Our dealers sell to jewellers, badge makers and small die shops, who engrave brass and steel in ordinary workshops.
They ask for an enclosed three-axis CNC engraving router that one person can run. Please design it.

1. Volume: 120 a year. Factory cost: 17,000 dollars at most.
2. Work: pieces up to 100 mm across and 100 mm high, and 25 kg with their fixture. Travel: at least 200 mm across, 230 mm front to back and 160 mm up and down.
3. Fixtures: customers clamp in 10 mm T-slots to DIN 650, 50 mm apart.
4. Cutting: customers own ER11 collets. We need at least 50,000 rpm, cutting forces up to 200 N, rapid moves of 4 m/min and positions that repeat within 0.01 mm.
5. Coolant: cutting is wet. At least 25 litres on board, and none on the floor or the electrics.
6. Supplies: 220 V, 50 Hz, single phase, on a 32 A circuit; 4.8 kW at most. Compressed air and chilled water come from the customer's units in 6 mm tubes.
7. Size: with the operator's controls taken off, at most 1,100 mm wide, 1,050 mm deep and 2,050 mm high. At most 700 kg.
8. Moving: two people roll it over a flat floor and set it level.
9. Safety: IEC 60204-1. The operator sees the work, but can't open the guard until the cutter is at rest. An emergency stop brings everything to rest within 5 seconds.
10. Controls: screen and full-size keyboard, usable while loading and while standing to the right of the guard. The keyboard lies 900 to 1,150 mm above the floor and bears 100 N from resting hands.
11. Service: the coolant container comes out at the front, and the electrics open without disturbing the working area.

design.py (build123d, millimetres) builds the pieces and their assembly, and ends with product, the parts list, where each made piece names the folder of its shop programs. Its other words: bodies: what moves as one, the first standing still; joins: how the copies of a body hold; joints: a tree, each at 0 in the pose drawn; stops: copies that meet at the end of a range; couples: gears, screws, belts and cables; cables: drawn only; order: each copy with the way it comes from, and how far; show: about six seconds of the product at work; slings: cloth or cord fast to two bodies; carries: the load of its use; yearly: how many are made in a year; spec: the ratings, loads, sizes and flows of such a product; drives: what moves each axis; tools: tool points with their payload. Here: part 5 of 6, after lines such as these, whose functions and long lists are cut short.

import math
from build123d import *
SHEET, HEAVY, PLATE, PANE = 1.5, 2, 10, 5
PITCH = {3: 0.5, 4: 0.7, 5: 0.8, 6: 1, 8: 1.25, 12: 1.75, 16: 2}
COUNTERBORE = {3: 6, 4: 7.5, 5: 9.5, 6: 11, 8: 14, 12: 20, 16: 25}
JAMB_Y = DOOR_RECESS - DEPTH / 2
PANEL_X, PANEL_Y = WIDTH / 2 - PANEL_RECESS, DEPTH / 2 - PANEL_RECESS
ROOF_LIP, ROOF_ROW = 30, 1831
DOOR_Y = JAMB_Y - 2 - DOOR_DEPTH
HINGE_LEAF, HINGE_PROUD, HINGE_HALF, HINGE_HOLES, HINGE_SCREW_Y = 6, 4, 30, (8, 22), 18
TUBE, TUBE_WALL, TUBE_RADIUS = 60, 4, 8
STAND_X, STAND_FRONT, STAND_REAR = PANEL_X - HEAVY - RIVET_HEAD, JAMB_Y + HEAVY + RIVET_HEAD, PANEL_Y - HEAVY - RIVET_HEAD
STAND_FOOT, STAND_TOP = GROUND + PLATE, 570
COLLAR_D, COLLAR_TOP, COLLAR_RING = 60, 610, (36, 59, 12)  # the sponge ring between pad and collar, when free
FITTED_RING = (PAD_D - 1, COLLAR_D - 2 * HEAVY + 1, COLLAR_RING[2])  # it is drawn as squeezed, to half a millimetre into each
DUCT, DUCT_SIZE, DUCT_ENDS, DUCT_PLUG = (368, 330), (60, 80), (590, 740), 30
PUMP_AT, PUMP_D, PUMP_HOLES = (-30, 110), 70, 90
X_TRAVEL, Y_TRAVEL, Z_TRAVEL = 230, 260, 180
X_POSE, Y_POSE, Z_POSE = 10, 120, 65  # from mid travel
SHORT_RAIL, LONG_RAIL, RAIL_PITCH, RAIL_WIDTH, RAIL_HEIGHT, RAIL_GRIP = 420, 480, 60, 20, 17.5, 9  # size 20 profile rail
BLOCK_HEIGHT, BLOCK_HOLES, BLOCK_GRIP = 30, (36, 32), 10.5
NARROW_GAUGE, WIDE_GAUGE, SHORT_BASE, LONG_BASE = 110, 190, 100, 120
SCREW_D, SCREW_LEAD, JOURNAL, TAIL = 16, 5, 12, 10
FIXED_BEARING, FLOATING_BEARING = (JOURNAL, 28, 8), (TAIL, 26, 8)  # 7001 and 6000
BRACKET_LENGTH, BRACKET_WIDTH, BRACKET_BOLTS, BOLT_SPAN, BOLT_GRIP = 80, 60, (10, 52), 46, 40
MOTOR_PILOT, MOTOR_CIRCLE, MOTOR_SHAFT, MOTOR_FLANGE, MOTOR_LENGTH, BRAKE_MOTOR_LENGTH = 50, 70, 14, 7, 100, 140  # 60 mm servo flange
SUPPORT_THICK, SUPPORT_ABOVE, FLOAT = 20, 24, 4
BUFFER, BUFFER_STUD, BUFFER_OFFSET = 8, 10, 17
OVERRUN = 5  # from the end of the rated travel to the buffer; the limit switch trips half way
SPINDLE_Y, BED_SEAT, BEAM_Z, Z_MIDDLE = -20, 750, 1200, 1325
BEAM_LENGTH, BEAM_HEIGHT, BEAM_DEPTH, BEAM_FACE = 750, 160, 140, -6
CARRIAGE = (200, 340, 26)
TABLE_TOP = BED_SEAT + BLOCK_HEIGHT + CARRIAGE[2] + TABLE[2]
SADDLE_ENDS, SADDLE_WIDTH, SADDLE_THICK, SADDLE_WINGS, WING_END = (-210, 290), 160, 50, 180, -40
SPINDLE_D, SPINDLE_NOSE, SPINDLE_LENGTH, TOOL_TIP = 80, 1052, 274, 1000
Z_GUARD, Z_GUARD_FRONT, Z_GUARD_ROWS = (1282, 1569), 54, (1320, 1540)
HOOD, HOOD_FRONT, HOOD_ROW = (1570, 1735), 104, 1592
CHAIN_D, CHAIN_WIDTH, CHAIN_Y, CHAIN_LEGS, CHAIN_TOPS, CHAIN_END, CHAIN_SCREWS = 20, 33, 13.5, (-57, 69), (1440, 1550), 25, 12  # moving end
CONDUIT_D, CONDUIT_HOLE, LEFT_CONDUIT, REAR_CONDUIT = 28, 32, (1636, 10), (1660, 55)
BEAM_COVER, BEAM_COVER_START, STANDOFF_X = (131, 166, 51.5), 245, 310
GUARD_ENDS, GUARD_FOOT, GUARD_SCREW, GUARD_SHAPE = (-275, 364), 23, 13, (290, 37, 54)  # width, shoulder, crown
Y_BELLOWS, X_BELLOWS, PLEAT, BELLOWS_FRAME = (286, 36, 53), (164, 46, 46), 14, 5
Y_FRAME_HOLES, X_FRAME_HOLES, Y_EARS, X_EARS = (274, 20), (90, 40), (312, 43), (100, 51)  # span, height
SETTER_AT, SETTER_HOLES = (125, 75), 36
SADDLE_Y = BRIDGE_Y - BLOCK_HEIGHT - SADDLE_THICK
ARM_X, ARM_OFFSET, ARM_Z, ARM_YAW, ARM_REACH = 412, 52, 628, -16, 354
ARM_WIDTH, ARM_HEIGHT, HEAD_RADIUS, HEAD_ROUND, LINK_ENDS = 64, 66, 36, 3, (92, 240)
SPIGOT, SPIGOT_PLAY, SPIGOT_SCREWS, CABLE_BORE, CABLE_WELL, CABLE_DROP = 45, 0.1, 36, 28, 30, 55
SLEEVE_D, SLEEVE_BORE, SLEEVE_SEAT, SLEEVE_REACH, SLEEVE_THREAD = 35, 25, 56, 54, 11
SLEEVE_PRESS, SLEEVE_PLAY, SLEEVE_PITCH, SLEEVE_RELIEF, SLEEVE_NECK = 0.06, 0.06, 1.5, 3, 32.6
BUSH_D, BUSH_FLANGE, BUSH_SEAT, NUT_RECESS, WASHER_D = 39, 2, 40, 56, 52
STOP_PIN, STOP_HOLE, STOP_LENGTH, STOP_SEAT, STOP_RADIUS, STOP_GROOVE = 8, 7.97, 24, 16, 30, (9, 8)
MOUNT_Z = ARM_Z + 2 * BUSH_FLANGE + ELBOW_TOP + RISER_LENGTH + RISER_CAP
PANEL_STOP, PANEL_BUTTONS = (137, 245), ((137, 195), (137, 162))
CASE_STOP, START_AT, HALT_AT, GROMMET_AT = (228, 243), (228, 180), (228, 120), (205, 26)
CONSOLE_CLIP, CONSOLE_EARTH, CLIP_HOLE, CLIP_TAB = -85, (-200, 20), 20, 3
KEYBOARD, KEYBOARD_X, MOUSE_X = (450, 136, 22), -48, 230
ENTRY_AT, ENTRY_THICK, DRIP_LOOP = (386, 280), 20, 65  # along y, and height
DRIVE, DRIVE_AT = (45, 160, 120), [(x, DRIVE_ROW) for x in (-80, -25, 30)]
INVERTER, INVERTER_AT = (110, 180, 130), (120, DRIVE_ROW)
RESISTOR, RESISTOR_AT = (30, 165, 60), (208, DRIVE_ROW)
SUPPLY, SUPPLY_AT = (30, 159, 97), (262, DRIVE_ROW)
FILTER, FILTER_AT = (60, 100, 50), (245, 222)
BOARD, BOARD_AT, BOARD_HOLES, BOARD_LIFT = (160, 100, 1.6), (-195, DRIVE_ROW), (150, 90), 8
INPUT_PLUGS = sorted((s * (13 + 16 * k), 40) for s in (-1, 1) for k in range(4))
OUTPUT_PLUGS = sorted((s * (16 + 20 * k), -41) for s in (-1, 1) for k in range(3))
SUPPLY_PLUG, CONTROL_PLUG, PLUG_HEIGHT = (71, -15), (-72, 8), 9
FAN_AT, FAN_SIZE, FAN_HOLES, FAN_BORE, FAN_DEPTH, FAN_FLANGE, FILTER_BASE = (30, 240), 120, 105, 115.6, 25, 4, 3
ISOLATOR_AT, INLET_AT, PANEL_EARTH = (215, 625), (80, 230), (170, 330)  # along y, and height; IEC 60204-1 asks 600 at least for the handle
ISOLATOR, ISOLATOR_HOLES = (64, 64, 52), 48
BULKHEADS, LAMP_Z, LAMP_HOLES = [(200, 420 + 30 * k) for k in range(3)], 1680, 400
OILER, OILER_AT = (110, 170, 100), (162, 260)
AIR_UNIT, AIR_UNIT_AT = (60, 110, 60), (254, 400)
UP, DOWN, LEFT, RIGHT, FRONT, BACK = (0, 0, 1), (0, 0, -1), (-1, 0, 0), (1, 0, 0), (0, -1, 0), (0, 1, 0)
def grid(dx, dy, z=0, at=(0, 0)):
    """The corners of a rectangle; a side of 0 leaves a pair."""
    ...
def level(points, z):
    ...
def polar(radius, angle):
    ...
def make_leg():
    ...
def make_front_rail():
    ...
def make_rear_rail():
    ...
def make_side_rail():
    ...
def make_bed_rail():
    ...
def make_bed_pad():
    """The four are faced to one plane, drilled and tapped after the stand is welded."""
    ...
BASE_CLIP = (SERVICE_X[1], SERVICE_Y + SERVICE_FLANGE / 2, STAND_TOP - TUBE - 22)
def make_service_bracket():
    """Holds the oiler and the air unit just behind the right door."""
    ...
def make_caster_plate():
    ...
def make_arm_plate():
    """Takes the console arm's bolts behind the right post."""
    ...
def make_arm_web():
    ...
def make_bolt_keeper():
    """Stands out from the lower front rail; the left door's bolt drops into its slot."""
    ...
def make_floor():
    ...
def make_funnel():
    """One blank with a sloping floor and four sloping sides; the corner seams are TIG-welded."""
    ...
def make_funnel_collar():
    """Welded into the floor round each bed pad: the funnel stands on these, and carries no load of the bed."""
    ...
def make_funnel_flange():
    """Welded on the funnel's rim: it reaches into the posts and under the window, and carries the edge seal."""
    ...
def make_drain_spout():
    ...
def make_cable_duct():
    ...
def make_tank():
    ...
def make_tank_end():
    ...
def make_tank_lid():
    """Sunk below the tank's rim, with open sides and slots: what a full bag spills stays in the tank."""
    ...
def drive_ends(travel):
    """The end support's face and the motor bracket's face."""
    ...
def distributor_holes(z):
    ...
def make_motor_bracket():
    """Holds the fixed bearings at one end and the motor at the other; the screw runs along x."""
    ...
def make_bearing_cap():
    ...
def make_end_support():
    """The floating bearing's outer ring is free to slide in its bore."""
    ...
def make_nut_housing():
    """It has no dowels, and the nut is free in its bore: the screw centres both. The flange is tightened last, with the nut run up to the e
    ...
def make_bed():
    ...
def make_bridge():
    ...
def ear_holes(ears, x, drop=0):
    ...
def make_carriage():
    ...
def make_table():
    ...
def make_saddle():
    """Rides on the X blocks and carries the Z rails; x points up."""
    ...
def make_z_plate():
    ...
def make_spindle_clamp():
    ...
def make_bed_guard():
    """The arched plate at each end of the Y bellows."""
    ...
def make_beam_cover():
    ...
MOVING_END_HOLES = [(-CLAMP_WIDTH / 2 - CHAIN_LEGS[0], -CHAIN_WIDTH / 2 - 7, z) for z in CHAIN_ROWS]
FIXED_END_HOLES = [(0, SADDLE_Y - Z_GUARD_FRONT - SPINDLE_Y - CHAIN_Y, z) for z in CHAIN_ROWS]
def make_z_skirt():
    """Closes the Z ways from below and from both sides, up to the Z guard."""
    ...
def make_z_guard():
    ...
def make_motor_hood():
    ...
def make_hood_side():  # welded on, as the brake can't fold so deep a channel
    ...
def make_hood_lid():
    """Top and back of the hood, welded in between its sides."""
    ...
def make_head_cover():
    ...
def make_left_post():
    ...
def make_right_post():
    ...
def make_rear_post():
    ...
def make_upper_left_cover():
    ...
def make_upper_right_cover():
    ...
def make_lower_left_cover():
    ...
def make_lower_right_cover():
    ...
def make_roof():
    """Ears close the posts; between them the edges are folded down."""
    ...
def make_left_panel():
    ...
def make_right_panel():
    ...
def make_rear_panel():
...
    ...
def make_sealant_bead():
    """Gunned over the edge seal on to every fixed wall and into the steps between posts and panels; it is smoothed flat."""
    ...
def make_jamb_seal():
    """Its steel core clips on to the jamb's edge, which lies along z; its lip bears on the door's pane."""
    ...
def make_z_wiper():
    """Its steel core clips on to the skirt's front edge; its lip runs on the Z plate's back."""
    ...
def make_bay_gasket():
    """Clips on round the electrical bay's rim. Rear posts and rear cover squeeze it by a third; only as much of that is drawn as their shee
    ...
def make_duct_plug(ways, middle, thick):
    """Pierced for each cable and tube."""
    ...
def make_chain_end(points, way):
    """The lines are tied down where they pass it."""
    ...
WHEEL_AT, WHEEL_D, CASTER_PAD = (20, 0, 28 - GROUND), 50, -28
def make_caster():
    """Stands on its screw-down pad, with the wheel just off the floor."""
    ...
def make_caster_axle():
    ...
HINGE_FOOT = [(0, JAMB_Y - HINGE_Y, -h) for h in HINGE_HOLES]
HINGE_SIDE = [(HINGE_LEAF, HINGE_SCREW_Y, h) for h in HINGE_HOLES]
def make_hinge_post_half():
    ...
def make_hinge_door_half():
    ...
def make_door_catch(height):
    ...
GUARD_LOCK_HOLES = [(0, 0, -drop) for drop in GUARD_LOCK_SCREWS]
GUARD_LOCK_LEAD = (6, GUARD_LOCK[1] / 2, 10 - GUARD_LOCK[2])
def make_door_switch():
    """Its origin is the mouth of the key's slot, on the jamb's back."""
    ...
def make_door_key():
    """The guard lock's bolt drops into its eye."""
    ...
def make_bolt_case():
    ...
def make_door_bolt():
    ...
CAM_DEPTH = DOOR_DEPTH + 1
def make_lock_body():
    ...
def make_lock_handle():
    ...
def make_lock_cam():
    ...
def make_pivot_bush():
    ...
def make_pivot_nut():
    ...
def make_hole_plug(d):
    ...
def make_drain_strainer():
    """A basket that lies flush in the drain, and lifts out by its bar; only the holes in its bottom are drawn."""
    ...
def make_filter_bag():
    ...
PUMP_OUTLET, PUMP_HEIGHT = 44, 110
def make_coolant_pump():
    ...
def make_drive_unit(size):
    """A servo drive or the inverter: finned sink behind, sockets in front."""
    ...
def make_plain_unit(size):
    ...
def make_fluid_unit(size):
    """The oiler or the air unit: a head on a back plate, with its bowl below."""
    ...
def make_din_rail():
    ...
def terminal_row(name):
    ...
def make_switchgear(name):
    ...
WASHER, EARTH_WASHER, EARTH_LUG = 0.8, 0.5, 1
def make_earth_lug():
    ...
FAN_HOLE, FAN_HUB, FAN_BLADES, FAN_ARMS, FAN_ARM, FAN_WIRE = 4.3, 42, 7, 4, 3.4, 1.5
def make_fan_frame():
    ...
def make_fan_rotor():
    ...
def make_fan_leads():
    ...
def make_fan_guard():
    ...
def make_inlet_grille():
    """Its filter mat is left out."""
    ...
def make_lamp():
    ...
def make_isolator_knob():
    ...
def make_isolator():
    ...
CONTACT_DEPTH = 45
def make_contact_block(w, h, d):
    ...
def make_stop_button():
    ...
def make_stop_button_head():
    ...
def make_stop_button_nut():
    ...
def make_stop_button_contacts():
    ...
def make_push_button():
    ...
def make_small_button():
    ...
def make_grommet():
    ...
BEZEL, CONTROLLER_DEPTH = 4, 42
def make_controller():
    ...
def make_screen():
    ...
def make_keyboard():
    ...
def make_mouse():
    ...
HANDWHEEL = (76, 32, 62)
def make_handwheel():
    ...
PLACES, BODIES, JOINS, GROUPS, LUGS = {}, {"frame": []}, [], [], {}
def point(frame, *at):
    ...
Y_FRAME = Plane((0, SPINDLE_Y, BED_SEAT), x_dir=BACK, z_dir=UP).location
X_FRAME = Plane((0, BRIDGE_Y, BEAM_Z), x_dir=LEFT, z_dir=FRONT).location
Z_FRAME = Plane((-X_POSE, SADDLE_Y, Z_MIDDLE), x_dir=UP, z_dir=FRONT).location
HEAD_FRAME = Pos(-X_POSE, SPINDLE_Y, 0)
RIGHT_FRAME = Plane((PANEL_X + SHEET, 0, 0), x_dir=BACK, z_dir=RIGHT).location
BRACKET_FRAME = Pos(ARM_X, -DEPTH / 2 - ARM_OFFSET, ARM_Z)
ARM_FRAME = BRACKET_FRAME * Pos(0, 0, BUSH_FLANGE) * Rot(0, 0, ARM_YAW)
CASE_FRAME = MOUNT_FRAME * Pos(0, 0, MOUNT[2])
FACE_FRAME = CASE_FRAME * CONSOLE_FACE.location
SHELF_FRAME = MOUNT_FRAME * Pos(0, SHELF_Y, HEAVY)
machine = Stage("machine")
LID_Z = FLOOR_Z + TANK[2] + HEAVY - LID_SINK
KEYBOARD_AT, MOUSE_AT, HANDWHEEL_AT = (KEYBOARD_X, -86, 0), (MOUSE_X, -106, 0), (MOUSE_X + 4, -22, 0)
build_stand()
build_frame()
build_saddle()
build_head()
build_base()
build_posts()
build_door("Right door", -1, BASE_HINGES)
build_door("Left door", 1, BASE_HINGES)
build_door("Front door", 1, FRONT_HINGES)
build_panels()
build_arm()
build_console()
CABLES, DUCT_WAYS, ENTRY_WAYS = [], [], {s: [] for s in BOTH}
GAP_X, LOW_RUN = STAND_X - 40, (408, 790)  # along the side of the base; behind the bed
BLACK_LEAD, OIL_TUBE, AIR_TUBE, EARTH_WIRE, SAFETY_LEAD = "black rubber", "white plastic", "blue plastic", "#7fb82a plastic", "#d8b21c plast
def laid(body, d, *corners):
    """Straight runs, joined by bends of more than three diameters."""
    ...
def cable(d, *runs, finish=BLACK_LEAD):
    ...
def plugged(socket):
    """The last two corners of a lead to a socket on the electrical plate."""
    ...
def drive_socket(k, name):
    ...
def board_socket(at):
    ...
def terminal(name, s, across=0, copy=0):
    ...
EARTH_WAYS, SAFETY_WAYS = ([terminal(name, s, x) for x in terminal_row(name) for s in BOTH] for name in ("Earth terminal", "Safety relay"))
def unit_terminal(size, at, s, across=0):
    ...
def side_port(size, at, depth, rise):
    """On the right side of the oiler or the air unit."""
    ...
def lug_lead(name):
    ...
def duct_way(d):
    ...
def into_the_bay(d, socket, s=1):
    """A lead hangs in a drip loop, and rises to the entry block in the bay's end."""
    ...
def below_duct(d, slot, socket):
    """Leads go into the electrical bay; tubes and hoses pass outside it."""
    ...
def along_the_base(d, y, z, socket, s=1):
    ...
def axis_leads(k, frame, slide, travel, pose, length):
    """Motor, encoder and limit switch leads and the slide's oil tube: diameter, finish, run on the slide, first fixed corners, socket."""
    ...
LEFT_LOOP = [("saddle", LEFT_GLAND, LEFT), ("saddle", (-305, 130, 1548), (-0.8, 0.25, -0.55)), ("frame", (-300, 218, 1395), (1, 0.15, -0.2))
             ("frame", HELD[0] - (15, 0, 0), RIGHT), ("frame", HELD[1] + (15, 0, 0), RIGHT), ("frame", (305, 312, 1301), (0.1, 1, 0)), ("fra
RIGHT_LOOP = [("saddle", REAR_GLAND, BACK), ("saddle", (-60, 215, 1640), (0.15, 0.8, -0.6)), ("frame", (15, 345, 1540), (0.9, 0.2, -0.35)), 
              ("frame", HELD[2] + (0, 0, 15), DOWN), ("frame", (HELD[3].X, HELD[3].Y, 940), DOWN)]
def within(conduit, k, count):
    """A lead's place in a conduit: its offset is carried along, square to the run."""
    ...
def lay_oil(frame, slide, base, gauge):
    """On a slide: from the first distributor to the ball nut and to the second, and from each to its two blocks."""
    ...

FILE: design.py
def lay_axes():
    lay_oil(Y_FRAME * Pos(Y_POSE, 0, 0), "table", LONG_BASE, WIDE_GAUGE)
    lay_oil(X_FRAME * Pos(X_POSE, 0, 0), "saddle", SHORT_BASE, NARROW_GAUGE)
    lay_oil(Z_FRAME * Pos(Z_POSE, 0, 0), "head", LONG_BASE, NARROW_GAUGE)
    for d, finish, moving, corners, socket in axis_leads(1, Y_FRAME, "table", Y_TRAVEL, Y_POSE, MOTOR_LENGTH):
        slot, out = duct_way(d), point(Y_FRAME, LOW_RUN[0] - SPINDLE_Y, *corners[-1][1:])
        cable(d, moving, laid("frame", d, *[point(Y_FRAME, *c) for c in corners], out, (slot[0], *LOW_RUN), (*slot, LOW_RUN[1]), *below_duct(d, slot, socket)), finish=finish)
    for d, finish, moving, corners, socket in axis_leads(0, X_FRAME, "saddle", X_TRAVEL, X_POSE, MOTOR_LENGTH):
        slot, out = duct_way(d), point(X_FRAME, BEAM_LENGTH / 2 + 30, *corners[-1][1:])
        cable(d, moving, laid("frame", d, *[point(X_FRAME, *c) for c in corners], out, (out[0], slot[1], out[2]), (*slot, out[2]), *below_duct(d, slot, socket)), finish=finish)
    slot, x, y, z = duct_way(4), -185, SPINDLE_Y + Y_POSE + SETTER_AT[0], TABLE_TOP + 10
    cable(4, laid("table", 4, (-SETTER_AT[1] - 12, y, z), (x, y, z), (x, y + 72, z), (x, y + 72, z - 48), (x, 140, z - 48)),
          laid("frame", 4, (x, 10, BED_SEAT - 3), (x, LOW_RUN[0], BED_SEAT - 3), (slot[0], *LOW_RUN), (*slot, LOW_RUN[1]), *below_duct(4, slot, board_socket(INPUT_PLUGS[6]))))
    leads = axis_leads(2, Z_FRAME, "head", Z_TRAVEL, Z_POSE, BRAKE_MOTOR_LENGTH)
    leads.append((4, BLACK_LEAD, [], [(drive_ends(Z_TRAVEL)[1] + BRACKET_LENGTH + BRAKE_MOTOR_LENGTH, 0, 12)], drive_socket(2, "brake")))
    for k, (d, finish, moving, corners, socket) in enumerate(leads):
        slot, inside, top = duct_way(d), within(LEFT_LOOP, k, len(leads) + 1), HOOD[1] - 16
        corners, (_, y, z), foot = [point(Z_FRAME, *c) for c in corners], inside[0][1], inside[-1][1]
        down = min(corners[-1][0] - 7 * d, -52)
        over = [(*corners[-1][:2], z - 75), (corners[-1][0], y, z - 30), (corners[-1][0], y, z)] if len(corners) == 2 else [(*corners[-1][:2], top), (down, y, top), (down, y, z)]
        cable(d, moving, laid("saddle", d, *corners, *over, inside[0][1]), inside[1:-1], laid("frame", d, foot, foot - Vector(0, 0, 40), (*slot, 810), *below_duct(d, slot, socket)), finish=finish)
    slot, inside, (start, _) = duct_way(4), within(LEFT_LOOP, len(leads), len(leads) + 1), lug_lead("hood")
    (_, y, z), foot = inside[0][1], inside[-1][1]
    cable(4, laid("saddle", 4, start, (-56, *start[1:]), (-56, y, start[2]), (-56, y, z), inside[0][1]), inside[1:-1],
          laid("frame", 4, foot, foot - Vector(0, 0, 40), (*slot, 810), *below_duct(4, slot, EARTH_WAYS.pop())), finish=EARTH_WIRE)


CHAIN_PLACES = [(-4, 8), (4, -11.5), (-4, -4), (-4, -11), (4, 4.5), (4, 11), (4, -3), (-4, 2)]  # outward from its middle, and across


def over_the_chain(out=0, across=0):
    """The Z chain stands as an arch of radius 63, 473 long. The arch sinks half as far as the head, and at the lowest it is still 5 above the fixed end."""
    (left, right), y = CHAIN_LEGS, CHAIN_Y + across
    spring = CHAIN_TOPS[1] + OVERRUN + (Z_TRAVEL / 2 + Z_POSE) / 2
    run = [("head", left - out, CHAIN_TOPS[0], UP), ("head", left - out, spring, UP), ("saddle", (left + right) / 2, spring + (right - left) / 2 + out, RIGHT),
           ("saddle", right + out, spring, DOWN), ("saddle", right + out, CHAIN_TOPS[1], DOWN)]
    return [(body, point(HEAD_FRAME, x, y, z), way) for body, x, z, way in run]


def lay_spindle():
    """Sensors, power, drawbar air, purge air, cooling water to and fro, the coolant hose and the head's earth; all are rated for drag chains."""
    pump, top = (PUMP_AT[0], PUMP_AT[1] + PUMP_OUTLET, LID_Z + 23), SPINDLE_NOSE + SPINDLE_LENGTH + 10
    sources = [(4, board_socket(INPUT_PLUGS[7])), (8, drive_socket(3, "motor")), (4, side_port(AIR_UNIT, AIR_UNIT_AT, 48, 30)), (6, side_port(AIR_UNIT, AIR_UNIT_AT, 28, 40)),
               *[(6, (PANEL_X + 14, *at)) for at in BULKHEADS[:2]]]
    lines = [(d, [point(HEAD_FRAME, *at, top)], source, []) for (d, source), at in zip(sources, SPINDLE_PORTS)]
    inlet, beside = Vector(NOZZLE_AT) + Vector(-10, 0, 25), polar(SPINDLE_D / 2 + 10, HOSE_ANGLE)
    hose = [inlet, inlet + Vector(0, 0, 13), inlet + Vector(0, -31, 50), point(HEAD_FRAME, *beside, inlet.Z + 95), point(HEAD_FRAME, *beside, top)]
    lines += [(8, hose, (*pump[:2], 490), [pump]), (4, lug_lead("head cover")[:1], EARTH_WAYS.pop(), [])]
    for k, (d, start, source, last) in enumerate(lines):
        slot, inside, chain = duct_way(d), within(RIGHT_LOOP, k, len(lines)), over_the_chain(*CHAIN_PLACES[k])
        (x, _, z), foot, moving, fixed = inside[0][1], inside[-1][1], chain[0][1], chain[-1][1]
        riser, low = (-7 * k - 4, SADDLE_Y - Z_GUARD_FRONT - 6), fixed[2] - CHAIN_END - 28
        cable(d, laid("head", d, *start, Vector(start[-1]) + Vector(0, 0, 22), (*moving[:2], moving[2] - CHAIN_END - 22), moving), chain[1:-1],
              laid("saddle", d, fixed, (*fixed[:2], low), (*riser, low), (*riser, HOOD[0] + 20), (x, riser[1], z), inside[0][1]), inside[1:-1],
              laid("frame", d, foot, foot - Vector(0, 0, 40), (*slot, 810), *below_duct(d, slot, source), *last))
    cable(CHAIN_D, over_the_chain(), finish="black plastic")
    cable(CONDUIT_D, LEFT_LOOP)
    cable(CONDUIT_D, RIGHT_LOOP)


def link(d, a, b, finish="grey plastic"):
    cable(d, laid("frame", d, *plugged(a)[::-1], *plugged(b)), finish=finish)

def lay_cabinet():
    slot, lamp = duct_way(4), point(RIGHT_FRAME, LAMP_HOLES / 2 + 20, LAMP_Z, -26 - SHEET)
    cable(4, laid("frame", 4, lamp, (lamp[0], 300, LAMP_Z), (lamp[0], 300, 900), (*slot, 810), *below_duct(4, slot, board_socket(OUTPUT_PLUGS[4]))))
    port = side_port(AIR_UNIT, AIR_UNIT_AT, 14, 25)
    cable(6, laid("frame", 6, (PANEL_X + 14, *BULKHEADS[2]), (GAP_X + 10, *BULKHEADS[2]), (GAP_X + 10, *port[1:]), port), finish=AIR_TUBE)
    for start, socket in (((PUMP_AT[0] + 36, PUMP_AT[1], 440), SAFETY_WAYS.pop()), (side_port(AIR_UNIT, AIR_UNIT_AT, 28, 10), terminal("Standstill monitor", -1, 8)),
                          (side_port(OILER, OILER_AT, 30, 40), board_socket(OUTPUT_PLUGS[3]))):
        cable(4, laid("frame", 4, start, *along_the_base(4, *start[1:], socket)))
    x, inner, (y, z), half = ISOLATOR[2] / 2 - PANEL_X, TUBE + 15 - STAND_X, ISOLATOR_AT, ISOLATOR[0] / 2
    cable(12, laid("frame", 12, (-PANEL_X - 19, *INLET_AT), (inner, *INLET_AT), (inner, INLET_AT[0], STAND_TOP + 20), (x, y - 75, z - 12), (x, y - half, z - 12)))
    for d, rise, socket, finish in ((9, -12, terminal("Main breaker", 1), BLACK_LEAD), (4, 8, EARTH_WAYS.pop(), EARTH_WIRE)):
        cable(d, laid("frame", d, (x, y + half, z + rise), (x, y + 70, z + rise), (inner, y + 132 + rise, STAND_TOP + 20), (inner, y + 132 + rise, STAND_TOP - TUBE), *into_the_bay(d, socket, -1)), finish=finish)
    links = [(9, terminal("Main breaker", -1), unit_terminal(FILTER, FILTER_AT, -1)), (9, unit_terminal(FILTER, FILTER_AT, 1), terminal("Contactor", 1)),
             (9, terminal("Contactor", -1), terminal("Contactor", 1, copy=1)), (9, terminal("Contactor", -1, copy=1), terminal("Terminal block", -1, -16.5)),
             (9, terminal("Terminal block", 1, 27.5), drive_socket(3, "supply")), (9, terminal("Terminal block", -1, 16.5), terminal("Axis breaker", -1)),
             *[(7, terminal("Axis breaker", 1, across), drive_socket(k, "supply")) for k, across in enumerate(terminal_row("Axis breaker"))], *[(5, drive_socket(k, "bus"), drive_socket(k + 1, "bus")) for k in range(3)],
             (7, unit_terminal(FILTER, FILTER_AT, 1, -14), terminal("Control breaker", 1)), (6, terminal("Control breaker", -1), unit_terminal(SUPPLY, SUPPLY_AT, -1)),
             (5, unit_terminal(SUPPLY, SUPPLY_AT, 1), board_socket(SUPPLY_PLUG)), (7, drive_socket(3, "brake"), unit_terminal(RESISTOR, RESISTOR_AT, -1))]
    for d, a, b in links:
        link(d, a, b)
    fan = [point(PLACES["Fan leads"][0], 0, -FAN_SIZE / 2 - drop, FAN_WIRE / 2) for drop in (12, 22)]
    cable(3, laid("frame", 3, *fan, (60, 395, fan[1][2]), *plugged(board_socket(OUTPUT_PLUGS[5]))))


def lay_safety():
    slot, (x, y, z) = duct_way(5), point(PLACES["Door switch"][0], *GUARD_LOCK_LEAD)
    cable(5, laid("frame", 5, (x, y, z), (x, y, z - 50), (STAND_X - 12, y, 940), (STAND_X - 12, 280, 940), (*slot, 810), *below_duct(5, slot, SAFETY_WAYS.pop())))
    coils, feedback = ([terminal("Contactor", s, -16.5, k) for k in range(2)] for s in (1, -1))
    for socket in (unit_terminal(SUPPLY, SUPPLY_AT, 1, 7), terminal("Standstill monitor", 1, -8), drive_socket(3, "bus"), *[drive_socket(k, "torque off") for k in range(4)], *coils, feedback[1],
                   board_socket(OUTPUT_PLUGS[0]), drive_socket(2, "brake"), board_socket(OUTPUT_PLUGS[1])):
        link(4, SAFETY_WAYS.pop(), socket, SAFETY_LEAD)
    link(4, *feedback, SAFETY_LEAD)
    for s, across, socket in ((1, 8, drive_socket(3, "motor")), (1, 3, unit_terminal(SUPPLY, SUPPLY_AT, 1, -7)), (-1, -8, board_socket(OUTPUT_PLUGS[2]))):
        link(4, terminal("Standstill monitor", s, across), socket, SAFETY_LEAD)


def lay_earths():
    def wire(*corners):
        cable(4, laid("frame", 4, *corners), finish=EARTH_WIRE)

    for name in ("electrical plate", "rear cover"):
        lug = lug_lead(name)
        wire(*lug, plugged(lug[1])[0], *plugged(EARTH_WAYS.pop()))
    for name, s in (("stand", -1), ("left panel", -1), ("right panel", 1)):
        lug = lug_lead(name)
        wire(*lug, *along_the_base(4, *lug[1][1:], EARTH_WAYS.pop(), s))
    for name, s in (("left base jamb", -1), ("right base jamb", 1)):
        lug = lug_lead(name)
        wire(*lug, (s * (GAP_X - 46), *lug[1][1:]), *along_the_base(4, -280, lug[1][2], EARTH_WAYS.pop(), s))
    slot, (start, _) = duct_way(4), lug_lead("bridge")
    wire(start, (GAP_X, *start[1:]), (GAP_X, start[1], 950), (*slot, 810), *below_duct(4, slot, EARTH_WAYS.pop()))
    wire(*lug_lead("rear panel"), (-330, 410, STAND_TOP + 12), (-375, 350, STAND_TOP + 12), (-375, 350, STAND_TOP - TUBE), *into_the_bay(4, EARTH_WAYS.pop(), -1))
    left, right, roof = (lug_lead(name) for name in ("rear left post", "rear right post", "roof"))
    for corners in ([*left, (left[1][0], PANEL_Y - 12, ROOF_ROW), (400, PANEL_Y - 12, ROOF_ROW)], right, [roof[0], (GAP_X + 14, *roof[0][1:])]):
        slot = duct_way(4)
        wire(*corners, (*corners[-1][:2], 900), (*slot, 810), *below_duct(4, slot, EARTH_WAYS.pop()))
    hood, guard = lug_lead("hood strap"), lug_lead("Z guard")
    cable(4, laid("saddle", 4, *hood, (*guard[0][:2], hood[1][2]), guard[0]), finish=EARTH_WIRE)
    for door, jamb, s in (("front door", "left front jamb", 1), ("left door", "left base jamb", 1), ("right door", "right base jamb", -1)):
        (end, (x, y, z)), fixed = lug_lead(door), lug_lead(jamb)
        cable(3, laid(door, 3, end, (x, y, z), (x + 15 * s, y, z)), laid("frame", 3, (x + 40 * s, y, z), (x + 55 * s, y, z), (x + 55 * s, y + 28, z), *fixed[::-1]), finish=EARTH_WIRE)


def lay_console():
    def behind(at, depth):
        return point(FACE_FRAME, *at, -depth)

    def dropped(at, depth, side):
        """From a socket down to the floor of the case."""
        height = behind(at, depth + 28)[2] - CASE_FRAME.position.Z
        return [behind(at, depth), behind(at, depth + 28), point(CASE_FRAME, -170, 40 + side, height), point(CASE_FRAME, -170, 40 + side, 14)]

    back, contacts, (clip_x, clip_y, clip_z) = CONTROLLER_DEPTH, CONTACT_DEPTH + HEAVY, BASE_CLIP
    leads = [(5, -8.5, dropped(HALT_AT, contacts, -8.5), SAFETY_WAYS.pop(), BLACK_LEAD), (6, -3, dropped((-80, 90), back, -3), drive_socket(0, "bus"), BLACK_LEAD),
             (6, 3, dropped((-120, 100), back, 3), board_socket(CONTROL_PLUG), BLACK_LEAD), (4, 8, lug_lead("console"), EARTH_WAYS.pop(), EARTH_WIRE)]
    for d, side, start, socket, finish in leads:
        x, y, low = ARM_X - side, STAND_FRONT - 18, clip_z + side
        in_case = [*start, point(CASE_FRAME, CONSOLE_CLIP - 30, side, HEAVY + 3.1), point(CASE_FRAME, 0, side, HEAVY + 3.1)]
        in_arm = [point(ARM_FRAME, reach, side, ARM_HEIGHT / 2 + 2) for reach in (ARM_REACH, 0)]
        in_base = [(x, BRACKET_FRAME.position.Y, ARM_Z - CABLE_DROP - 3), (x, y, ARM_Z - CABLE_DROP - 3), (x, y, low), (362 - side, y, low), (362 - side, y + 52, low),
                   (clip_x + 3.1, clip_y - 40, low), (clip_x + 3.1, clip_y + 40, low)]
        run = laid("frame", d, *in_case, *in_arm, *in_base, *along_the_base(d, -100, low, socket))
        cable(d, [("console" if p.Z > MOUNT_Z else "arm" if p.Z > ARM_Z else "frame", p, w) for _, p, w in run], finish=finish)
    for a, b, depth in ((HALT_AT, START_AT, contacts), (START_AT, CASE_STOP, contacts), (CASE_STOP, PANEL_STOP, contacts - HEAVY)):
        a = (a[0], a[1] + 12)
        cable(3, laid("console", 3, behind(a, contacts), behind(a, contacts + 14), behind(b, contacts + 14), behind(b, depth)))
    halt, plug = (HALT_AT[0], HALT_AT[1] - 12), (90, 90)  # the handwheel's enabling button joins the safety lead here
    cable(3, laid("console", 3, behind(plug, back), behind(plug, contacts + 14), behind(halt, contacts + 14), behind(halt, contacts)))
    for at in PANEL_BUTTONS:
        cable(3, laid("console", 3, behind(at, 30), behind(at, back + 12), behind((80, at[1]), back + 12), behind((80, at[1]), back)))
    (u, v), front = GROMMET_AT, 22
    for (du, dv), *corners in (((-3.5, -2), (168, KEYBOARD_AT[1] + 58, KEYBOARD[2] - 6), (168, KEYBOARD_AT[1] + 58, 45)), ((0, 4), (MOUSE_X - 22, MOUSE_AT[1] + 40, 5), (186, -44, 5), (186, -44, 60)),
                               ((3.5, -2), (MOUSE_X - 10, HANDWHEEL_AT[1] - 8, HANDWHEEL[2]), (MOUSE_X - 10, HANDWHEEL_AT[1] - 8, HANDWHEEL[2] + 12))):
        at, plug = (u + du, v + dv), (60 + 4 * du, 66)
        cable(3, laid("console", 3, *[point(SHELF_FRAME, *c) for c in corners], behind(at, -front), behind(at, back + 16), behind(plug, back + 16), behind(plug, back)))


def lay_pressure_switch():
    """From the air unit to the inverter's control socket, which lies where a servo drive has its encoder's."""
    start = side_port(AIR_UNIT, AIR_UNIT_AT, 44, 18)
    cable(4, laid("frame", 4, start, *along_the_base(4, *start[1:], drive_socket(3, "encoder"))))


lay_axes()
lay_spindle()
lay_cabinet()
lay_safety()
lay_earths()
lay_console()
lay_pressure_switch()

BELLOWS = {
    "Front": (Y_POSE - CARRIAGE[0] / 2 - GUARD_ENDS[0], Y_BELLOWS, Y_FRAME_HOLES, Y_EARS, Y_TRAVEL / 2 - Y_POSE),
    "Rear": (GUARD_ENDS[1] - Y_POSE - CARRIAGE[0] / 2, Y_BELLOWS, Y_FRAME_HOLES, Y_EARS, Y_TRAVEL / 2 + Y_POSE),
    "Left": (BEAM_COVER_START - X_POSE - SADDLE_WINGS / 2, X_BELLOWS, X_FRAME_HOLES, X_EARS, X_TRAVEL / 2 + X_POSE),
    "Right": (BEAM_COVER_START + X_POSE - SADDLE_WINGS / 2, X_BELLOWS, X_FRAME_HOLES, X_EARS, X_TRAVEL / 2 - X_POSE),
}


def copies(name, piece):
    return [place * piece for place in PLACES[name]]


if __name__ == "__main__":
    assembly = Compound(children=[
        *copies("Caster plate", make_caster_plate()),  # Caster plate
        *copies("Leg", make_leg()),  # Leg
        *copies("Front rail", make_front_rail()),  # Front rail
        *copies("Rear rail", make_rear_rail()),  # Rear rail
        *copies("Side rail", make_side_rail()),  # Side rail
        *copies("Floor", make_floor()),  # Floor
        *copies("Bolt keeper", make_bolt_keeper()),  # Bolt keeper
        *copies("Bed rail", make_bed_rail()),  # Bed rail
        *copies("Bed pad", make_bed_pad()),  # Bed pad
        *copies("Service bracket", make_service_bracket()),  # Service bracket
        *copies("Arm web", make_arm_web()),  # Arm web
        *copies("Arm plate", make_arm_plate()),  # Arm plate
        *copies("Lock washer", make_ring(4.3, 8, EARTH_WASHER)),  # Lock washer
        *copies("Earth lug", make_earth_lug()),  # Earth lug
        *copies("Rivet nut", make_rivet_nut()),  # Rivet nut
        *copies("Caster", make_caster()),  # Caster
        *copies("Caster wheel", make_ring(8, WHEEL_D, 25)),  # Caster wheel
        *copies("Caster axle", make_caster_axle()),  # Caster axle
        *copies("Funnel", make_funnel()),  # Funnel
        *copies("Funnel collar", make_funnel_collar()),  # Funnel collar
        *copies("Collar ring", make_ring(*FITTED_RING)),  # Collar ring
        *copies("Drain strainer", make_drain_strainer()),  # Drain strainer
        *copies("Drain spout", make_drain_spout()),  # Drain spout
        *copies("Cable duct", make_cable_duct()),  # Cable duct
        *copies("Funnel flange", make_funnel_flange()),  # Funnel flange
        *copies("Edge seal", make_edge_seal()),  # Edge seal
        *copies("Sealant bead", make_sealant_bead()),  # Sealant bead
        *copies("Duct plug", make_duct_plug(DUCT_WAYS, DUCT, DUCT_PLUG)),  # Duct plug
        *copies("Bed", make_bed()),  # Bed
        *copies("Bolt plug", make_hole_plug(COUNTERBORE[16])),  # Bolt plug
        *copies("Long guide rail", make_guide_rail(LONG_RAIL)),  # Long guide rail
        *copies("Long rail block", make_guide_block()),  # Long rail block
        *copies("Limit switch", make_limit_switch()),  # Limit switch
        *copies("Y ball screw", make_ball_screw(Y_TRAVEL)),  # Y ball screw
        *copies("Y ball nut", make_ball_nut()),  # Y ball nut
        *copies("Nut housing", make_nut_housing()),  # Nut housing
        *copies("Bearing cap", make_bearing_cap()),  # Bearing cap
        *copies("Buffer", make_buffer()),  # Buffer
        *copies("Fixed bearing inner", make_inner_ring(*FIXED_BEARING)),  # Fixed bearing inner
        *copies("Fixed bearing outer", make_outer_ring(*FIXED_BEARING)),  # Fixed bearing outer
        *copies("Motor bracket", make_motor_bracket()),  # Motor bracket
        *copies("Bearing nut", make_bearing_nut()),  # Bearing nut
        *copies("Coupling", make_coupling()),  # Coupling
        *copies("Servo motor", make_servo_motor(MOTOR_LENGTH)),  # Servo motor
        *copies("Servo rotor", make_servo_rotor()),  # Servo rotor
        *copies("Floating bearing inner", make_inner_ring(*FLOATING_BEARING)),  # Floating bearing inner
        *copies("Floating bearing outer", make_outer_ring(*FLOATING_BEARING)),  # Floating bearing outer
        *copies("Circlip", make_circlip()),  # Circlip
        *copies("End support", make_end_support()),  # End support
        *copies("Carriage", make_carriage()),  # Carriage
        *copies("Long oil distributor", make_oil_distributor(WIDE_GAUGE)),  # Long oil distributor
        *copies("Front bellows", make_bellows(*BELLOWS["Front"])),  # Front bellows
        *copies("Bed guard", make_bed_guard()),  # Bed guard
        *copies("Rear bellows", make_bellows(*BELLOWS["Rear"])),  # Rear bellows
        *copies("Table", make_table()),  # Table
        *copies("Tool setter", make_tool_setter()),  # Tool setter
        *copies("Bridge", make_bridge()),  # Bridge
        *copies("Conduit holder", make_conduit_holder()),  # Conduit holder
        *copies("Short guide rail", make_guide_rail(SHORT_RAIL)),  # Short guide rail
        *copies("Short rail block", make_guide_block()),  # Short rail block
        *copies("X ball screw", make_ball_screw(X_TRAVEL)),  # X ball screw
        *copies("X ball nut", make_ball_nut()),  # X ball nut
        *copies("Cover standoff", make_cover_standoff()),  # Cover standoff
        *copies("Saddle", make_saddle()),  # Saddle
        *copies("Short oil distributor", make_oil_distributor(NARROW_GAUGE)),  # Short oil distributor
        *copies("Beam cover", make_beam_cover()),  # Beam cover
        *copies("Right bellows", make_bellows(*BELLOWS["Right"])),  # Right bellows
        *copies("Left bellows", make_bellows(*BELLOWS["Left"])),  # Left bellows
        *copies("Z ball screw", make_ball_screw(Z_TRAVEL)),  # Z ball screw
        *copies("Z ball nut", make_ball_nut()),  # Z ball nut
        *copies("Brake motor", make_servo_motor(BRAKE_MOTOR_LENGTH)),  # Brake motor
        *copies("Brake rotor", make_servo_rotor()),  # Brake rotor
        *copies("Z plate", make_z_plate()),  # Z plate
        *copies("Spindle clamp", make_spindle_clamp()),  # Spindle clamp
        *copies("Coolant nozzle", make_coolant_nozzle()),  # Coolant nozzle
        *copies("Z guard", make_z_guard()),  # Z guard
        *copies("Z skirt", make_z_skirt()),  # Z skirt
        *copies("Z wiper", make_z_wiper()),  # Z wiper
        *copies("Fixed chain end", make_chain_end(FIXED_END_HOLES, BACK)),  # Fixed chain end
        *copies("Moving chain end", make_chain_end(MOVING_END_HOLES, LEFT)),  # Moving chain end
        *copies("Motor hood", make_motor_hood()),  # Motor hood
        *copies("Hood lid", make_hood_lid()),  # Hood lid
        *copies("Hood side", make_hood_side()),  # Hood side
        *copies("Conduit gland", make_gland(CONDUIT_HOLE, 27, 22)),  # Conduit gland
        *copies("Conduit nut", make_gland_nut(CONDUIT_HOLE)),  # Conduit nut
        *copies("Spindle", make_spindle()),  # Spindle
        *copies("Spindle shaft", make_spindle_shaft()),  # Spindle shaft
        *copies("Drawbar gripper", make_drawbar_gripper()),  # Drawbar gripper
        *copies("Tool holder", make_tool_holder()),  # Tool holder
        *copies("Collet", make_collet()),  # Collet
        *copies("Collet nut", make_collet_nut()),  # Collet nut
        *copies("Cutter", make_cutter()),  # Cutter
        *copies("Head cover", make_head_cover()),  # Head cover
        *copies("Electrical plate", make_electrical_plate()),  # Electrical plate
        *copies("Bay end", make_bay_end()),  # Bay end
        *copies("Bay gasket", make_bay_gasket()),  # Bay gasket
        *copies("Left entry block", make_duct_plug(ENTRY_WAYS[-1], ENTRY_AT, ENTRY_THICK)),  # Left entry block
        *copies("Right entry block", make_duct_plug(ENTRY_WAYS[1], ENTRY_AT, ENTRY_THICK)),  # Right entry block
        *copies("Board standoff", make_ring(3, 4.2, BOARD_LIFT + HEAVY)),  # Board standoff
        *copies("Interface board", make_interface_board()),  # Interface board
        *copies("Mounting rail", make_din_rail()),  # Mounting rail
        *copies("Servo drive", make_drive_unit(DRIVE)),  # Servo drive
        *copies("Spindle inverter", make_drive_unit(INVERTER)),  # Spindle inverter
        *copies("Braking resistor", make_plain_unit(RESISTOR)),  # Braking resistor
        *copies("Power supply", make_plain_unit(SUPPLY)),  # Power supply
        *copies("Mains filter", make_plain_unit(FILTER)),  # Mains filter
        *copies("Oiler", make_fluid_unit(OILER)),  # Oiler
        *copies("Air unit", make_fluid_unit(AIR_UNIT)),  # Air unit
        *copies("Main breaker", make_switchgear("Main breaker")),  # Main breaker
        *copies("Control breaker", make_switchgear("Control breaker")),  # Control breaker
        *copies("Contactor", make_switchgear("Contactor")),  # Contactor
        *copies("Safety relay", make_switchgear("Safety relay")),  # Safety relay
        *copies("Standstill monitor", make_switchgear("Standstill monitor")),  # Standstill monitor
        *copies("Terminal block", make_switchgear("Terminal block")),  # Terminal block
        *copies("Axis breaker", make_switchgear("Axis breaker")),  # Axis breaker
        *copies("Earth terminal", make_switchgear("Earth terminal")),  # Earth terminal
        *copies("Cable clamp", make_cable_clamp()),  # Cable clamp
        *copies("Tank", make_tank()),  # Tank
        *copies("Tank end", make_tank_end()),  # Tank end
        *copies("Tank lid", make_tank_lid()),  # Tank lid
        *copies("Coolant pump", make_coolant_pump()),  # Coolant pump
        *copies("Filter bag", make_filter_bag()),  # Filter bag
        *copies("Left post", make_left_post()),  # Left post
        *copies("Lower left cover", make_lower_left_cover()),  # Lower left cover
        *copies("Upper left cover", make_upper_left_cover()),  # Upper left cover
        *copies("Rear post", make_rear_post()),  # Rear post
        *copies("Right post", make_right_post()),  # Right post
        *copies("Lower right cover", make_lower_right_cover()),  # Lower right cover
        *copies("Upper right cover", make_upper_right_cover()),  # Upper right cover
        *copies("Door catch", make_door_catch(JAMB_Y - DOOR_Y - 2 * SHEET - PANE)),  # Door catch
        *copies("Door switch", make_door_switch()),  # Door switch
        *copies("Door key", make_door_key()),  # Door key
        *copies("Jamb seal", make_jamb_seal()),  # Jamb seal
        *copies("Base catch", make_door_catch(STAND_FRONT - DOOR_Y - SHEET)),  # Base catch
        *copies("Right door", make_right_door()),  # Right door
        *copies("Lock body", make_lock_body()),  # Lock body
        *copies("Lock handle", make_lock_handle()),  # Lock handle
        *copies("Lock nut", make_gland_nut(20)),  # Lock nut
        *copies("Lock cam", make_lock_cam()),  # Lock cam
        *copies("Hinge post half", make_hinge_post_half()),  # Hinge post half
        *copies("Hinge door half", make_hinge_door_half()),  # Hinge door half
        *copies("Left door", make_left_door()),  # Left door
        *copies("Bolt case", make_bolt_case()),  # Bolt case
        *copies("Door bolt", make_door_bolt()),  # Door bolt
        *copies("Front door", make_front_door()),  # Front door
        *copies("Door gutter", make_door_gutter()),  # Door gutter
        *copies("Door pane", make_door_pane()),  # Door pane
        *copies("Glazing strip", make_glazing_strip()),  # Glazing strip
        *copies("Left panel", make_left_panel()),  # Left panel
        *copies("Side pane", make_side_pane()),  # Side pane
        *copies("Isolator knob", make_isolator_knob()),  # Isolator knob
        *copies("Isolator", make_isolator()),  # Isolator
        *copies("Mains gland", make_gland(25, 14, 18)),  # Mains gland
        *copies("Mains gland nut", make_gland_nut(25)),  # Mains gland nut
        *copies("Right panel", make_right_panel()),  # Right panel
        *copies("Lamp", make_lamp()),  # Lamp
        *copies("Bulkhead fitting", make_gland(14, 6, 14)),  # Bulkhead fitting
        *copies("Bulkhead nut", make_gland_nut(14)),  # Bulkhead nut
        *copies("Rear panel", make_rear_panel()),  # Rear panel
        *copies("Rear pane", make_rear_pane()),  # Rear pane
        *copies("Rear cover", make_rear_cover()),  # Rear cover
        *copies("Fan frame", make_fan_frame()),  # Fan frame
        *copies("Fan leads", make_fan_leads()),  # Fan leads
        *copies("Fan rotor", make_fan_rotor()),  # Fan rotor
        *copies("Inlet grille", make_inlet_grille()),  # Inlet grille
        *copies("Fan guard", make_fan_guard()),  # Fan guard
        *copies("Roof", make_roof()),  # Roof
        *copies("Wall bracket", make_wall_bracket()),  # Wall bracket
        *copies("Pivot bush", make_pivot_bush()),  # Pivot bush
        *copies("Swivel head", make_swivel_head()),  # Swivel head
        *copies("Arm link", make_arm_link()),  # Arm link
        *copies("Elbow", make_elbow()),  # Elbow
        *copies("Riser", make_riser()),  # Riser
        *copies("Riser cap", make_riser_cap()),  # Riser cap
        *copies("Stop pin", make_dowel(STOP_PIN, STOP_LENGTH)),  # Stop pin
        *copies("Pivot sleeve", make_pivot_sleeve()),  # Pivot sleeve
        *copies("Friction washer", make_friction_washer()),  # Friction washer
        *copies("Pivot nut", make_pivot_nut()),  # Pivot nut
        *copies("Bracket plug", make_hole_plug(NUT_RECESS)),  # Bracket plug
        *copies("Console mount", make_console_mount()),  # Console mount
        *copies("Mount cover", make_mount_cover()),  # Mount cover
        *copies("Keyboard shelf", make_keyboard_shelf()),  # Keyboard shelf
        *copies("Shelf bearer", make_shelf_bearer()),  # Shelf bearer
        *copies("Console case", make_console_case()),  # Console case
        *copies("Console side", make_console_side()),  # Console side
        *copies("Controller", make_controller()),  # Controller
        *copies("Screen", make_screen()),  # Screen
        *copies("Stop button", make_stop_button()),  # Stop button
        *copies("Stop button head", make_stop_button_head()),  # Stop button head
        *copies("Stop button nut", make_stop_button_nut()),  # Stop button nut
        *copies("Stop button contacts", make_stop_button_contacts()),  # Stop button contacts
        *copies("Start button", make_push_button()),  # Start button
        *copies("Start button contacts", make_contact_block(30, 40, CONTACT_DEPTH)),  # Start button contacts
        *copies("Halt button", make_push_button()),  # Halt button
        *copies("Halt button contacts", make_contact_block(30, 40, CONTACT_DEPTH)),  # Halt button contacts
        *copies("Small button", make_small_button()),  # Small button
        *copies("Small button nut", make_gland_nut(19)),  # Small button nut
        *copies("Grommet", make_grommet()),  # Grommet
        *copies("Console back", make_console_back()),  # Console back
        *copies("Handwheel", make_handwheel()),  # Handwheel
        *copies("Keyboard", make_keyboard()),  # Keyboard
        *copies("Mouse", make_mouse()),  # Mouse
        *copies("Blue stud M4x10", make_stud(10)),  # Blue stud M4x10
        *copies("Black stud M4x10", make_stud(10)),  # Black stud M4x10
        *copies("Button screw M3x6", make_button_screw(3, 6)),  # Button screw M3x6
        *copies("Button screw M4x10", make_button_screw(4, 10)),  # Button screw M4x10
        *copies("Button screw M4x12", make_button_screw(4, 12)),  # Button screw M4x12
        *copies("Button screw M4x16", make_button_screw(4, 16)),  # Button screw M4x16
        *copies("Button screw M4x6", make_button_screw(4, 6)),  # Button screw M4x6
        *copies("Button screw M4x8", make_button_screw(4, 8)),  # Button screw M4x8
        *copies("Button screw M5x10", make_button_screw(5, 10)),  # Button screw M5x10
        *copies("Button screw M5x12", make_button_screw(5, 12)),  # Button screw M5x12
        *copies("Button screw M6x12", make_button_screw(6, 12)),  # Button screw M6x12
        *copies("Button screw M6x20", make_button_screw(6, 20)),  # Button screw M6x20
        *copies("Cap screw M12x55", make_cap_screw(12, 55)),  # Cap screw M12x55
        *copies("Cap screw M16x130", make_cap_screw(16, 130)),  # Cap screw M16x130
        *copies("Cap screw M3x12", make_cap_screw(3, 12)),  # Cap screw M3x12
        *copies("Cap screw M4x12", make_cap_screw(4, 12)),  # Cap screw M4x12
        *copies("Cap screw M4x25", make_cap_screw(4, 25)),  # Cap screw M4x25
        *copies("Cap screw M5x10", make_cap_screw(5, 10)),  # Cap screw M5x10
        *copies("Cap screw M5x16", make_cap_screw(5, 16)),  # Cap screw M5x16
        *copies("Cap screw M5x20", make_cap_screw(5, 20)),  # Cap screw M5x20
        *copies("Cap screw M5x50", make_cap_screw(5, 50)),  # Cap screw M5x50
        *copies("Cap screw M6x12", make_cap_screw(6, 12)),  # Cap screw M6x12
        *copies("Cap screw M8x25", make_cap_screw(8, 25)),  # Cap screw M8x25
        *copies("Cap screw M8x35", make_cap_screw(8, 35)),  # Cap screw M8x35
        *copies("Clinch nut M4", make_clinch_nut()),  # Clinch nut M4
        *copies("Dowel 10x30", make_dowel(10, 30)),  # Dowel 10x30
        *copies("Dowel 6x16", make_dowel(6, 16)),  # Dowel 6x16
        *copies("Nut M4", make_nut()),  # Nut M4
        *copies("Set screw M6x16", make_set_screw(6, 16)),  # Set screw M6x16
        *copies("Stud M4x10", make_stud(10)),  # Stud M4x10
        *copies("Stud M4x15", make_stud(15)),  # Stud M4x15
        *copies("Stud M4x18", make_stud(18)),  # Stud M4x18
        *copies("Washer M4", make_ring(4.3, 9, WASHER)),  # Washer M4
    ])


WHITE, BLUE, PALE, GREY, BLACK = "#ebe9e1 paint", "#17478c paint", "#d9d7cf paint", "#b3b4aa paint", "#141414 paint"
STEEL, MILD, IRON, ALLOY, STAINLESS = "steel DC01", "mild steel S235", "cast iron", "aluminium 6061-T6", "stainless steel 304"


def made(material, finish, *names):
    return {name: {"folder": name.lower().replace(" ", "_"), "material": material, "finish": finish} for name in names}


def bought(name, material, finish, grams, threads=(), **more):
    return {"bought": name, "material": material, "finish": finish, "grams": grams, **({"threads": list(threads)} if threads else {}), **more}

def female(points, way, d, depth, pitch=None):
    return [{"male": False, "d": d, "pitch": pitch or PITCH[d], "from": list(p), "to": [a - depth * w for a, w in zip(p, way)]} for p in points]


def male(d, pitch, start, end):
    return [{"male": True, "d": d, "pitch": pitch, "from": start, "to": end}]


def barrel(d, pitch, length):
    return male(d, pitch, [0, 0, 0], [0, 0, -length])


def ring_thread(d, pitch, height):
    return female([(0, 0, 0)], DOWN, d, height, pitch)


def panel_nut(d, pitch, material, finish, grams):
    across, height = PANEL_NUTS[d]
    return bought(f"hex lock nut M{d}x{pitch}, {across} across flats, {height} high", material, finish, grams, ring_thread(d, pitch, height))


def axis_units():
    units = {}
    for axis, travel in (("X", X_TRAVEL), ("Y", Y_TRAVEL), ("Z", Z_TRAVEL)):
        tail, head = drive_ends(travel)
        name = f"ground ball screw and preloaded nut 16 x 5, C5, thread {head - tail + FLOAT:.0f} long, 13.5 kN"
        units[f"{axis} ball screw"] = bought(name, "bearing steel", "bright steel", round(1.5 * (head - tail) + 45), male(JOURNAL, 1, [head + 15, 0, 0], [head + JOURNAL_END, 0, 0]))
        units[f"{axis} ball nut"] = bought(name, "bearing steel", "grey steel", 220)
    for rail, length in (("Long", LONG_RAIL), ("Short", SHORT_RAIL)):
        name = f"profile rail and carriage 20, sealed, with oil inlet, {length} long, 17.8 kN"
        units[f"{rail} guide rail"] = bought(name, "bearing steel", "ground steel", round(2.21 * length))
        units[f"{rail} rail block"] = bought(name, "bearing steel", "ground steel", 300, female(grid(*BLOCK_HOLES, BLOCK_HEIGHT), UP, 5, 6))
    for motor, extra, grams in (("Servo", "", 1000), ("Brake", " and 24 V spring brake", 1450)):
        name = f"AC servo motor 220 V 400 W, 1.27 N m, 3000 rpm, with 17-bit absolute encoder{extra}"
        units[f"{motor} motor"], units[f"{motor} rotor"] = bought(name, "aluminium", BLACK, grams), bought(name, "steel", "bright steel", 330)
    for place, name, grams in (("Fixed", "angular contact ball bearing 7001, 12 x 28 x 8, sealed, P5, of a matched face-to-face pair with light preload", 21), ("Floating", "deep groove ball bearing 6000, 10 x 26 x 8, sealed", 19)):
        units[f"{place} bearing inner"], units[f"{place} bearing outer"] = bought(name, "bearing steel", "bright steel", 6), bought(name, "bearing steel", "bright steel", grams - 6)
    for side in ("Front", "Rear", "Left", "Right"):  # the end frames, which carry the threads, are steel
        units[f"{side} bellows"] = bought(f"pleated way bellows with end frames, {side.lower()}", "fabric", "#101012 fabric", 250,
                                          female(ear_holes(BELLOWS[side][2], BELLOWS[side][0]), RIGHT, 4, BELLOWS_FRAME))
    return units


def standard_parts():
    """Screws without a locking nut take medium threadlocker, and studs and clinch nuts go in before their sheet is coated; neither has a step."""
    kinds = {"Cap screw": ("ISO4762", "blackened steel"), "Button screw": ("ISO7380", "stainless steel"), "Dowel": ("ISO2338", "bright steel"), "Stud": ("STUD", WHITE), "Blue stud": ("STUD", BLUE),
             "Nut": ("ISO10511", "stainless steel"), "Washer": ("ISO7089", "stainless steel"), "Clinch nut": ("CLINCH", "zinc steel"), "Set screw": ("ISO4026", "blackened steel"), "Black stud": ("STUD", BLACK)}
    return {piece: {"bought": f"{kinds[kind][0]} {size}", "finish": kinds[kind][1]} for piece in PLACES for kind, _, size in [piece.rpartition(" ")] if kind in kinds and size[-1].isdigit()}


CASTER_NAME, HINGE_NAME, LOCK_NAME = "levelling castor, wheel 50, plate 73 x 73, 250 kg", "cabinet corner hinge 60, die-cast", "quarter-turn cabinet lock with flat handle 28 x 95"
SPINDLE_NAME = "water-cooled spindle motor 80 mm, 220 V 2.4 kW, 60000 rpm, ISO 20 drawbar"
CONTROLLER_NAME, BOLT_NAME = "CNC controller panel with 13.3 inch screen, 24 V 30 W", "drop bolt 70 x 38, bolt 8, throw 20"
FAN_NAME, STOP_NAME = "axial fan 120 x 120 x 25, 24 V, 135 m3/h", "emergency stop button 22 mm, 40 mm head, twist release, 2 NC"
BUTTONS = {"Start": ("push button 22 mm, momentary, green, 1 NO, with legend plate", "#1d7a55"), "Halt": ("push button 22 mm, momentary, red, 1 NC, with legend plate", "#b52a3c")}

product = {
    "name": "Enclosed CNC engraving router",
    "yearly": 120,
    "pieces": {
        **made(MILD, GREY, "Leg", "Front rail", "Rear rail", "Side rail", "Bed rail", "Bed pad", "Service bracket", "Caster plate", "Arm plate", "Arm web", "Bolt keeper", "Floor", "Arm link", "Riser", "Shelf bearer"),
        **made(STAINLESS, "stainless steel", "Funnel", "Funnel flange", "Funnel collar", "Drain spout", "Cable duct", "Tank", "Tank end", "Tank lid"),
        **made(IRON, PALE, "Bed", "Bridge"),
        **made(IRON, "blackened steel", "Carriage", "Table", "Saddle", "Motor bracket"),
        **made("steel C45", "blackened steel", "Bearing cap", "End support", "Nut housing", "Pivot sleeve"),
        **made(ALLOY, "black anodised aluminium", "Z plate", "Spindle clamp"),
        **made(ALLOY, GREY, "Wall bracket", "Swivel head", "Elbow", "Riser cap", "Console mount"),
        **made(STEEL, BLUE, "Left post", "Right post", "Left door", "Right door", "Beam cover", "Motor hood", "Hood side", "Hood lid"),
        **made(STEEL, WHITE, "Rear post", "Upper left cover", "Upper right cover", "Lower left cover", "Lower right cover", "Roof", "Left panel", "Right panel", "Rear panel", "Rear cover",
               "Front door", "Door gutter", "Glazing strip", "Bed guard", "Head cover", "Console case", "Console side", "Console back", "Keyboard shelf"),
        **made(STEEL, BLACK, "Z guard", "Z skirt"),
        **made(STEEL, GREY, "Mount cover"),
        **made("PC", "clear", "Door pane", "Side pane", "Rear pane"),
        **made(STEEL, "zinc steel", "Electrical plate", "Bay end"),
        **made("acetal (POM)", "white plastic", "Friction washer"),
        **made("FR4", "green plastic", "Interface board"),
        **standard_parts(),
        **axis_units(),
        "Bearing nut": bought("bearing lock nut M12 x 1 with locking screw", "steel", "blackened steel", 16, ring_thread(JOURNAL, 1, 13)),
        "Circlip": bought("external circlip DIN 471 10 x 1", "spring steel", "blackened steel", 0.4, flexible=True),
        "Coupling": bought("disc coupling 30 x 40 with clamping hubs, bores 10 and 14, 6 N m", "aluminium", "aluminium", 60, female(level(HUB_SCREWS, -0.5), UP, 3, 9)),
        "Buffer": bought("rubber buffer with stud 10 x 8, M4 x 10", "rubber NBR", "black rubber", 1.9, barrel(4, 0.7, BUFFER_STUD)),
        "Limit switch": bought("flat inductive proximity sensor, 24 V, range 3 mm, IP67", "PBT", "#e08a1e plastic", 15),
        "Cover standoff": bought("hexagon standoff M5 x 50, male and female", "steel", "zinc steel", 32, barrel(5, 0.8, 10) + female([(0, 0, BEAM_COVER[2] - SHEET)], UP, 5, 12)),
        "Rivet nut": bought("blind rivet nut M6, flat head, sheet 3-5.5, steel", "zinc steel", "zinc steel", 4.7, female([(0, 0, -10)], UP, 6, 6.5)),
        "Edge seal": bought("push-on edge trim with 9 mm sponge bulb, nitrile, by the metre", "foam", "black rubber", 190),
        "Duct plug": bought("closed-cell foam cable entry block for a 60 x 80 duct", "foam", "black rubber", 15),
        **{f"{side} entry block": bought("closed-cell foam cable entry block 56 x 76 x 20", "foam", "black rubber", 11) for side in ("Left", "Right")},
        "Bay gasket": bought("clip-on sponge gasket, nitrile, joined to a frame", "foam", "black rubber", 50),
        "Jamb seal": bought("clip-on lip seal, nitrile, by the metre", "rubber NBR", "black rubber", 58),
        "Z wiper": bought("clip-on way wiper, nitrile, by the metre", "rubber NBR", "black rubber", 6.5),
        "Sealant bead": bought("neutral oil-resistant silicone sealant, from a cartridge", "silicone", "grey rubber", 220),
        "Collar ring": bought("closed-cell nitrile sponge ring {} x {} x {} when free".format(*COLLAR_RING), "foam", "black rubber", 3),
        "Drain strainer": bought("basket strainer for an 80 drain, holes 4", STAINLESS, "stainless steel", 130),
        "Bolt plug": bought("push-in hole plug 25", "TPE", "grey plastic", 1.6),
        "Fixed chain end": bought("fixed end bracket for drag chain 20 x 33, with strain relief", "zinc", BLACK, 90, female(FIXED_END_HOLES, BACK, 4, 8)),
        "Moving chain end": bought("moving end bracket for drag chain 20 x 33, with strain relief", "zinc", BLACK, 70, female(MOVING_END_HOLES, LEFT, 4, 8)),
        **{f"{size} oil distributor": bought(f"oil distributor with three metering outlets for 4 mm tube, {size.lower()}", "aluminium", "aluminium", grams, female(distributor_holes(BLOCK_HEIGHT)[1:], UP, 5, 7))
           for size, grams in (("Long", 32), ("Short", 18))},
        "Conduit holder": bought("snap-in clip for conduit 28, M5", "PA6", "black plastic", 8),
        "Cable clamp": bought("flat cable clamp 23 x 6, M4", "PA6", "black plastic", 2),
        "Spindle": bought(SPINDLE_NAME, "stainless steel", "stainless steel", 5600),
        "Spindle shaft": bought(SPINDLE_NAME, "steel", "bright steel", 1300),
        "Drawbar gripper": bought(SPINDLE_NAME, "spring steel", "blackened steel", 3.4, flexible=True),
        "Tool holder": bought("tool holder ISO 20 for ER11, with pull stud", "steel", "bright steel", 130, male(14, 0.75, [0, 0, -17], [0, 0, -27])),
        "Collet": bought("spring collet ER11, 4 mm", "spring steel", "bright steel", 7, flexible=True),
        "Collet nut": bought("collet nut ER11, M14 x 0.75", "steel", "blackened steel", 13, female([(0, 0, -20)], UP, 14, 9, 0.75)),
        "Cutter": bought("engraving cutter 4 x 40, 30 degrees", "tool steel", "grey steel", 3.3),
        "Coolant nozzle": bought("jointed coolant pipe with nozzle and manifold block", "acetal", "black plastic", 45),
        "Tool setter": bought("tool length sensor 24 V, IP67", "stainless steel", "blackened steel", 160),
        "Conduit gland": bought("conduit gland M32 x 1.5", "PA6", "black plastic", 20, barrel(CONDUIT_HOLE, 1.5, 10)),
        "Conduit nut": panel_nut(CONDUIT_HOLE, 1.5, "brass", "chrome", 11),
        "Caster": bought(CASTER_NAME, "aluminium", BLACK, 560),
        "Caster wheel": bought(CASTER_NAME, "PA6", "black plastic", 55),
        "Caster axle": bought(CASTER_NAME, "steel", "zinc steel", 28),
        "Hinge post half": bought(HINGE_NAME, "zinc", WHITE, 60, female(HINGE_FOOT, BACK, 4, 8)),
        "Hinge door half": bought(HINGE_NAME, "zinc", WHITE, 40, female(HINGE_SIDE, RIGHT, 4, HINGE_LEAF)),
        "Door catch": bought("magnetic door catch, 14 high, 10 N", "PA6", "white plastic", 22),
        "Base catch": bought("magnetic door catch, 24 high, 60 N", "PA6", "white plastic", 24),
        "Door switch": bought("guard locking switch, locked by spring, 24 V 5 W to release, two channels, 1300 N, IP67", "PA6", "#d8b21c plastic", 300, female(GUARD_LOCK_HOLES, FRONT, 4, 10)),
        "Door key": bought("tongue 40 for a guard lock", STAINLESS, "stainless steel", 31),
        "Bolt case": bought(BOLT_NAME, "zinc", "zinc steel", 95),
        "Door bolt": bought(BOLT_NAME, "steel", "zinc steel", 30),
        "Lock body": bought(LOCK_NAME, "zinc", BLACK, 80, barrel(20, 1.5, 14)),
        "Lock handle": bought(LOCK_NAME, "zinc", BLACK, 70, female([(0, 0, -CAM_DEPTH - 2.5)], DOWN, 5, 12)),
        "Lock nut": panel_nut(20, 1.5, "steel", "zinc steel", 4.5),
        "Lock cam": bought("lock tongue 53 with square hole 7", "steel", "zinc steel", 26),
        "Pivot bush": bought("flanged bronze bush 35 x 39 x 40, flange 47, sold oversize for an H7 seat", "phosphor bronze", "bronze", 90),
        "Stop pin": bought("hardened dowel pin 8 m6 x 24, steel, ISO 8734", "hardened steel, 60 HRC", "ground steel", 9.5),
        "Pivot nut": bought("self-locking ring nut M35 x 1.5 with face holes", "steel", "blackened steel", 70, ring_thread(SLEEVE_D, SLEEVE_PITCH, 8)),
        "Bracket plug": bought("push-in hole plug 56", "TPE", "grey plastic", 5),
        "Filter bag": bought("filter bag 180 x 100, 25 micron, with ring", "PP", "white plastic", 90),
        "Coolant pump": bought("immersion coolant pump 24 V 40 W, with low-level cut-out", "PP", "black plastic", 1600),
        "Oiler": bought("timed oil pump 24 V 10 W, 0.5 litre, with three metering outlets", "aluminium", "#c9a227 paint", 1300),
        "Air unit": bought("air filter regulator with pressure switch and solenoid valve 24 V 3 W", "aluminium", "grey paint", 520),
        "Servo drive": bought("bus servo drive 220 V 400 W, 2.8 A, 8.4 A peak, with safe torque off and brake output", "PC-ABS V0", "#303236 plastic", 850),
        "Spindle inverter": bought("spindle inverter 220 V 3 kW, 13 A, 1000 Hz, with safe torque off and brake chopper", "PC-ABS V0", "#303236 plastic", 1900),
        "Braking resistor": bought("aluminium-clad braking resistor 50 ohm, for 4 kJ a stop", "aluminium", "aluminium", 550),
        "Power supply": bought("enclosed power supply 220 V to 24 V 150 W", "aluminium", "aluminium", 480),
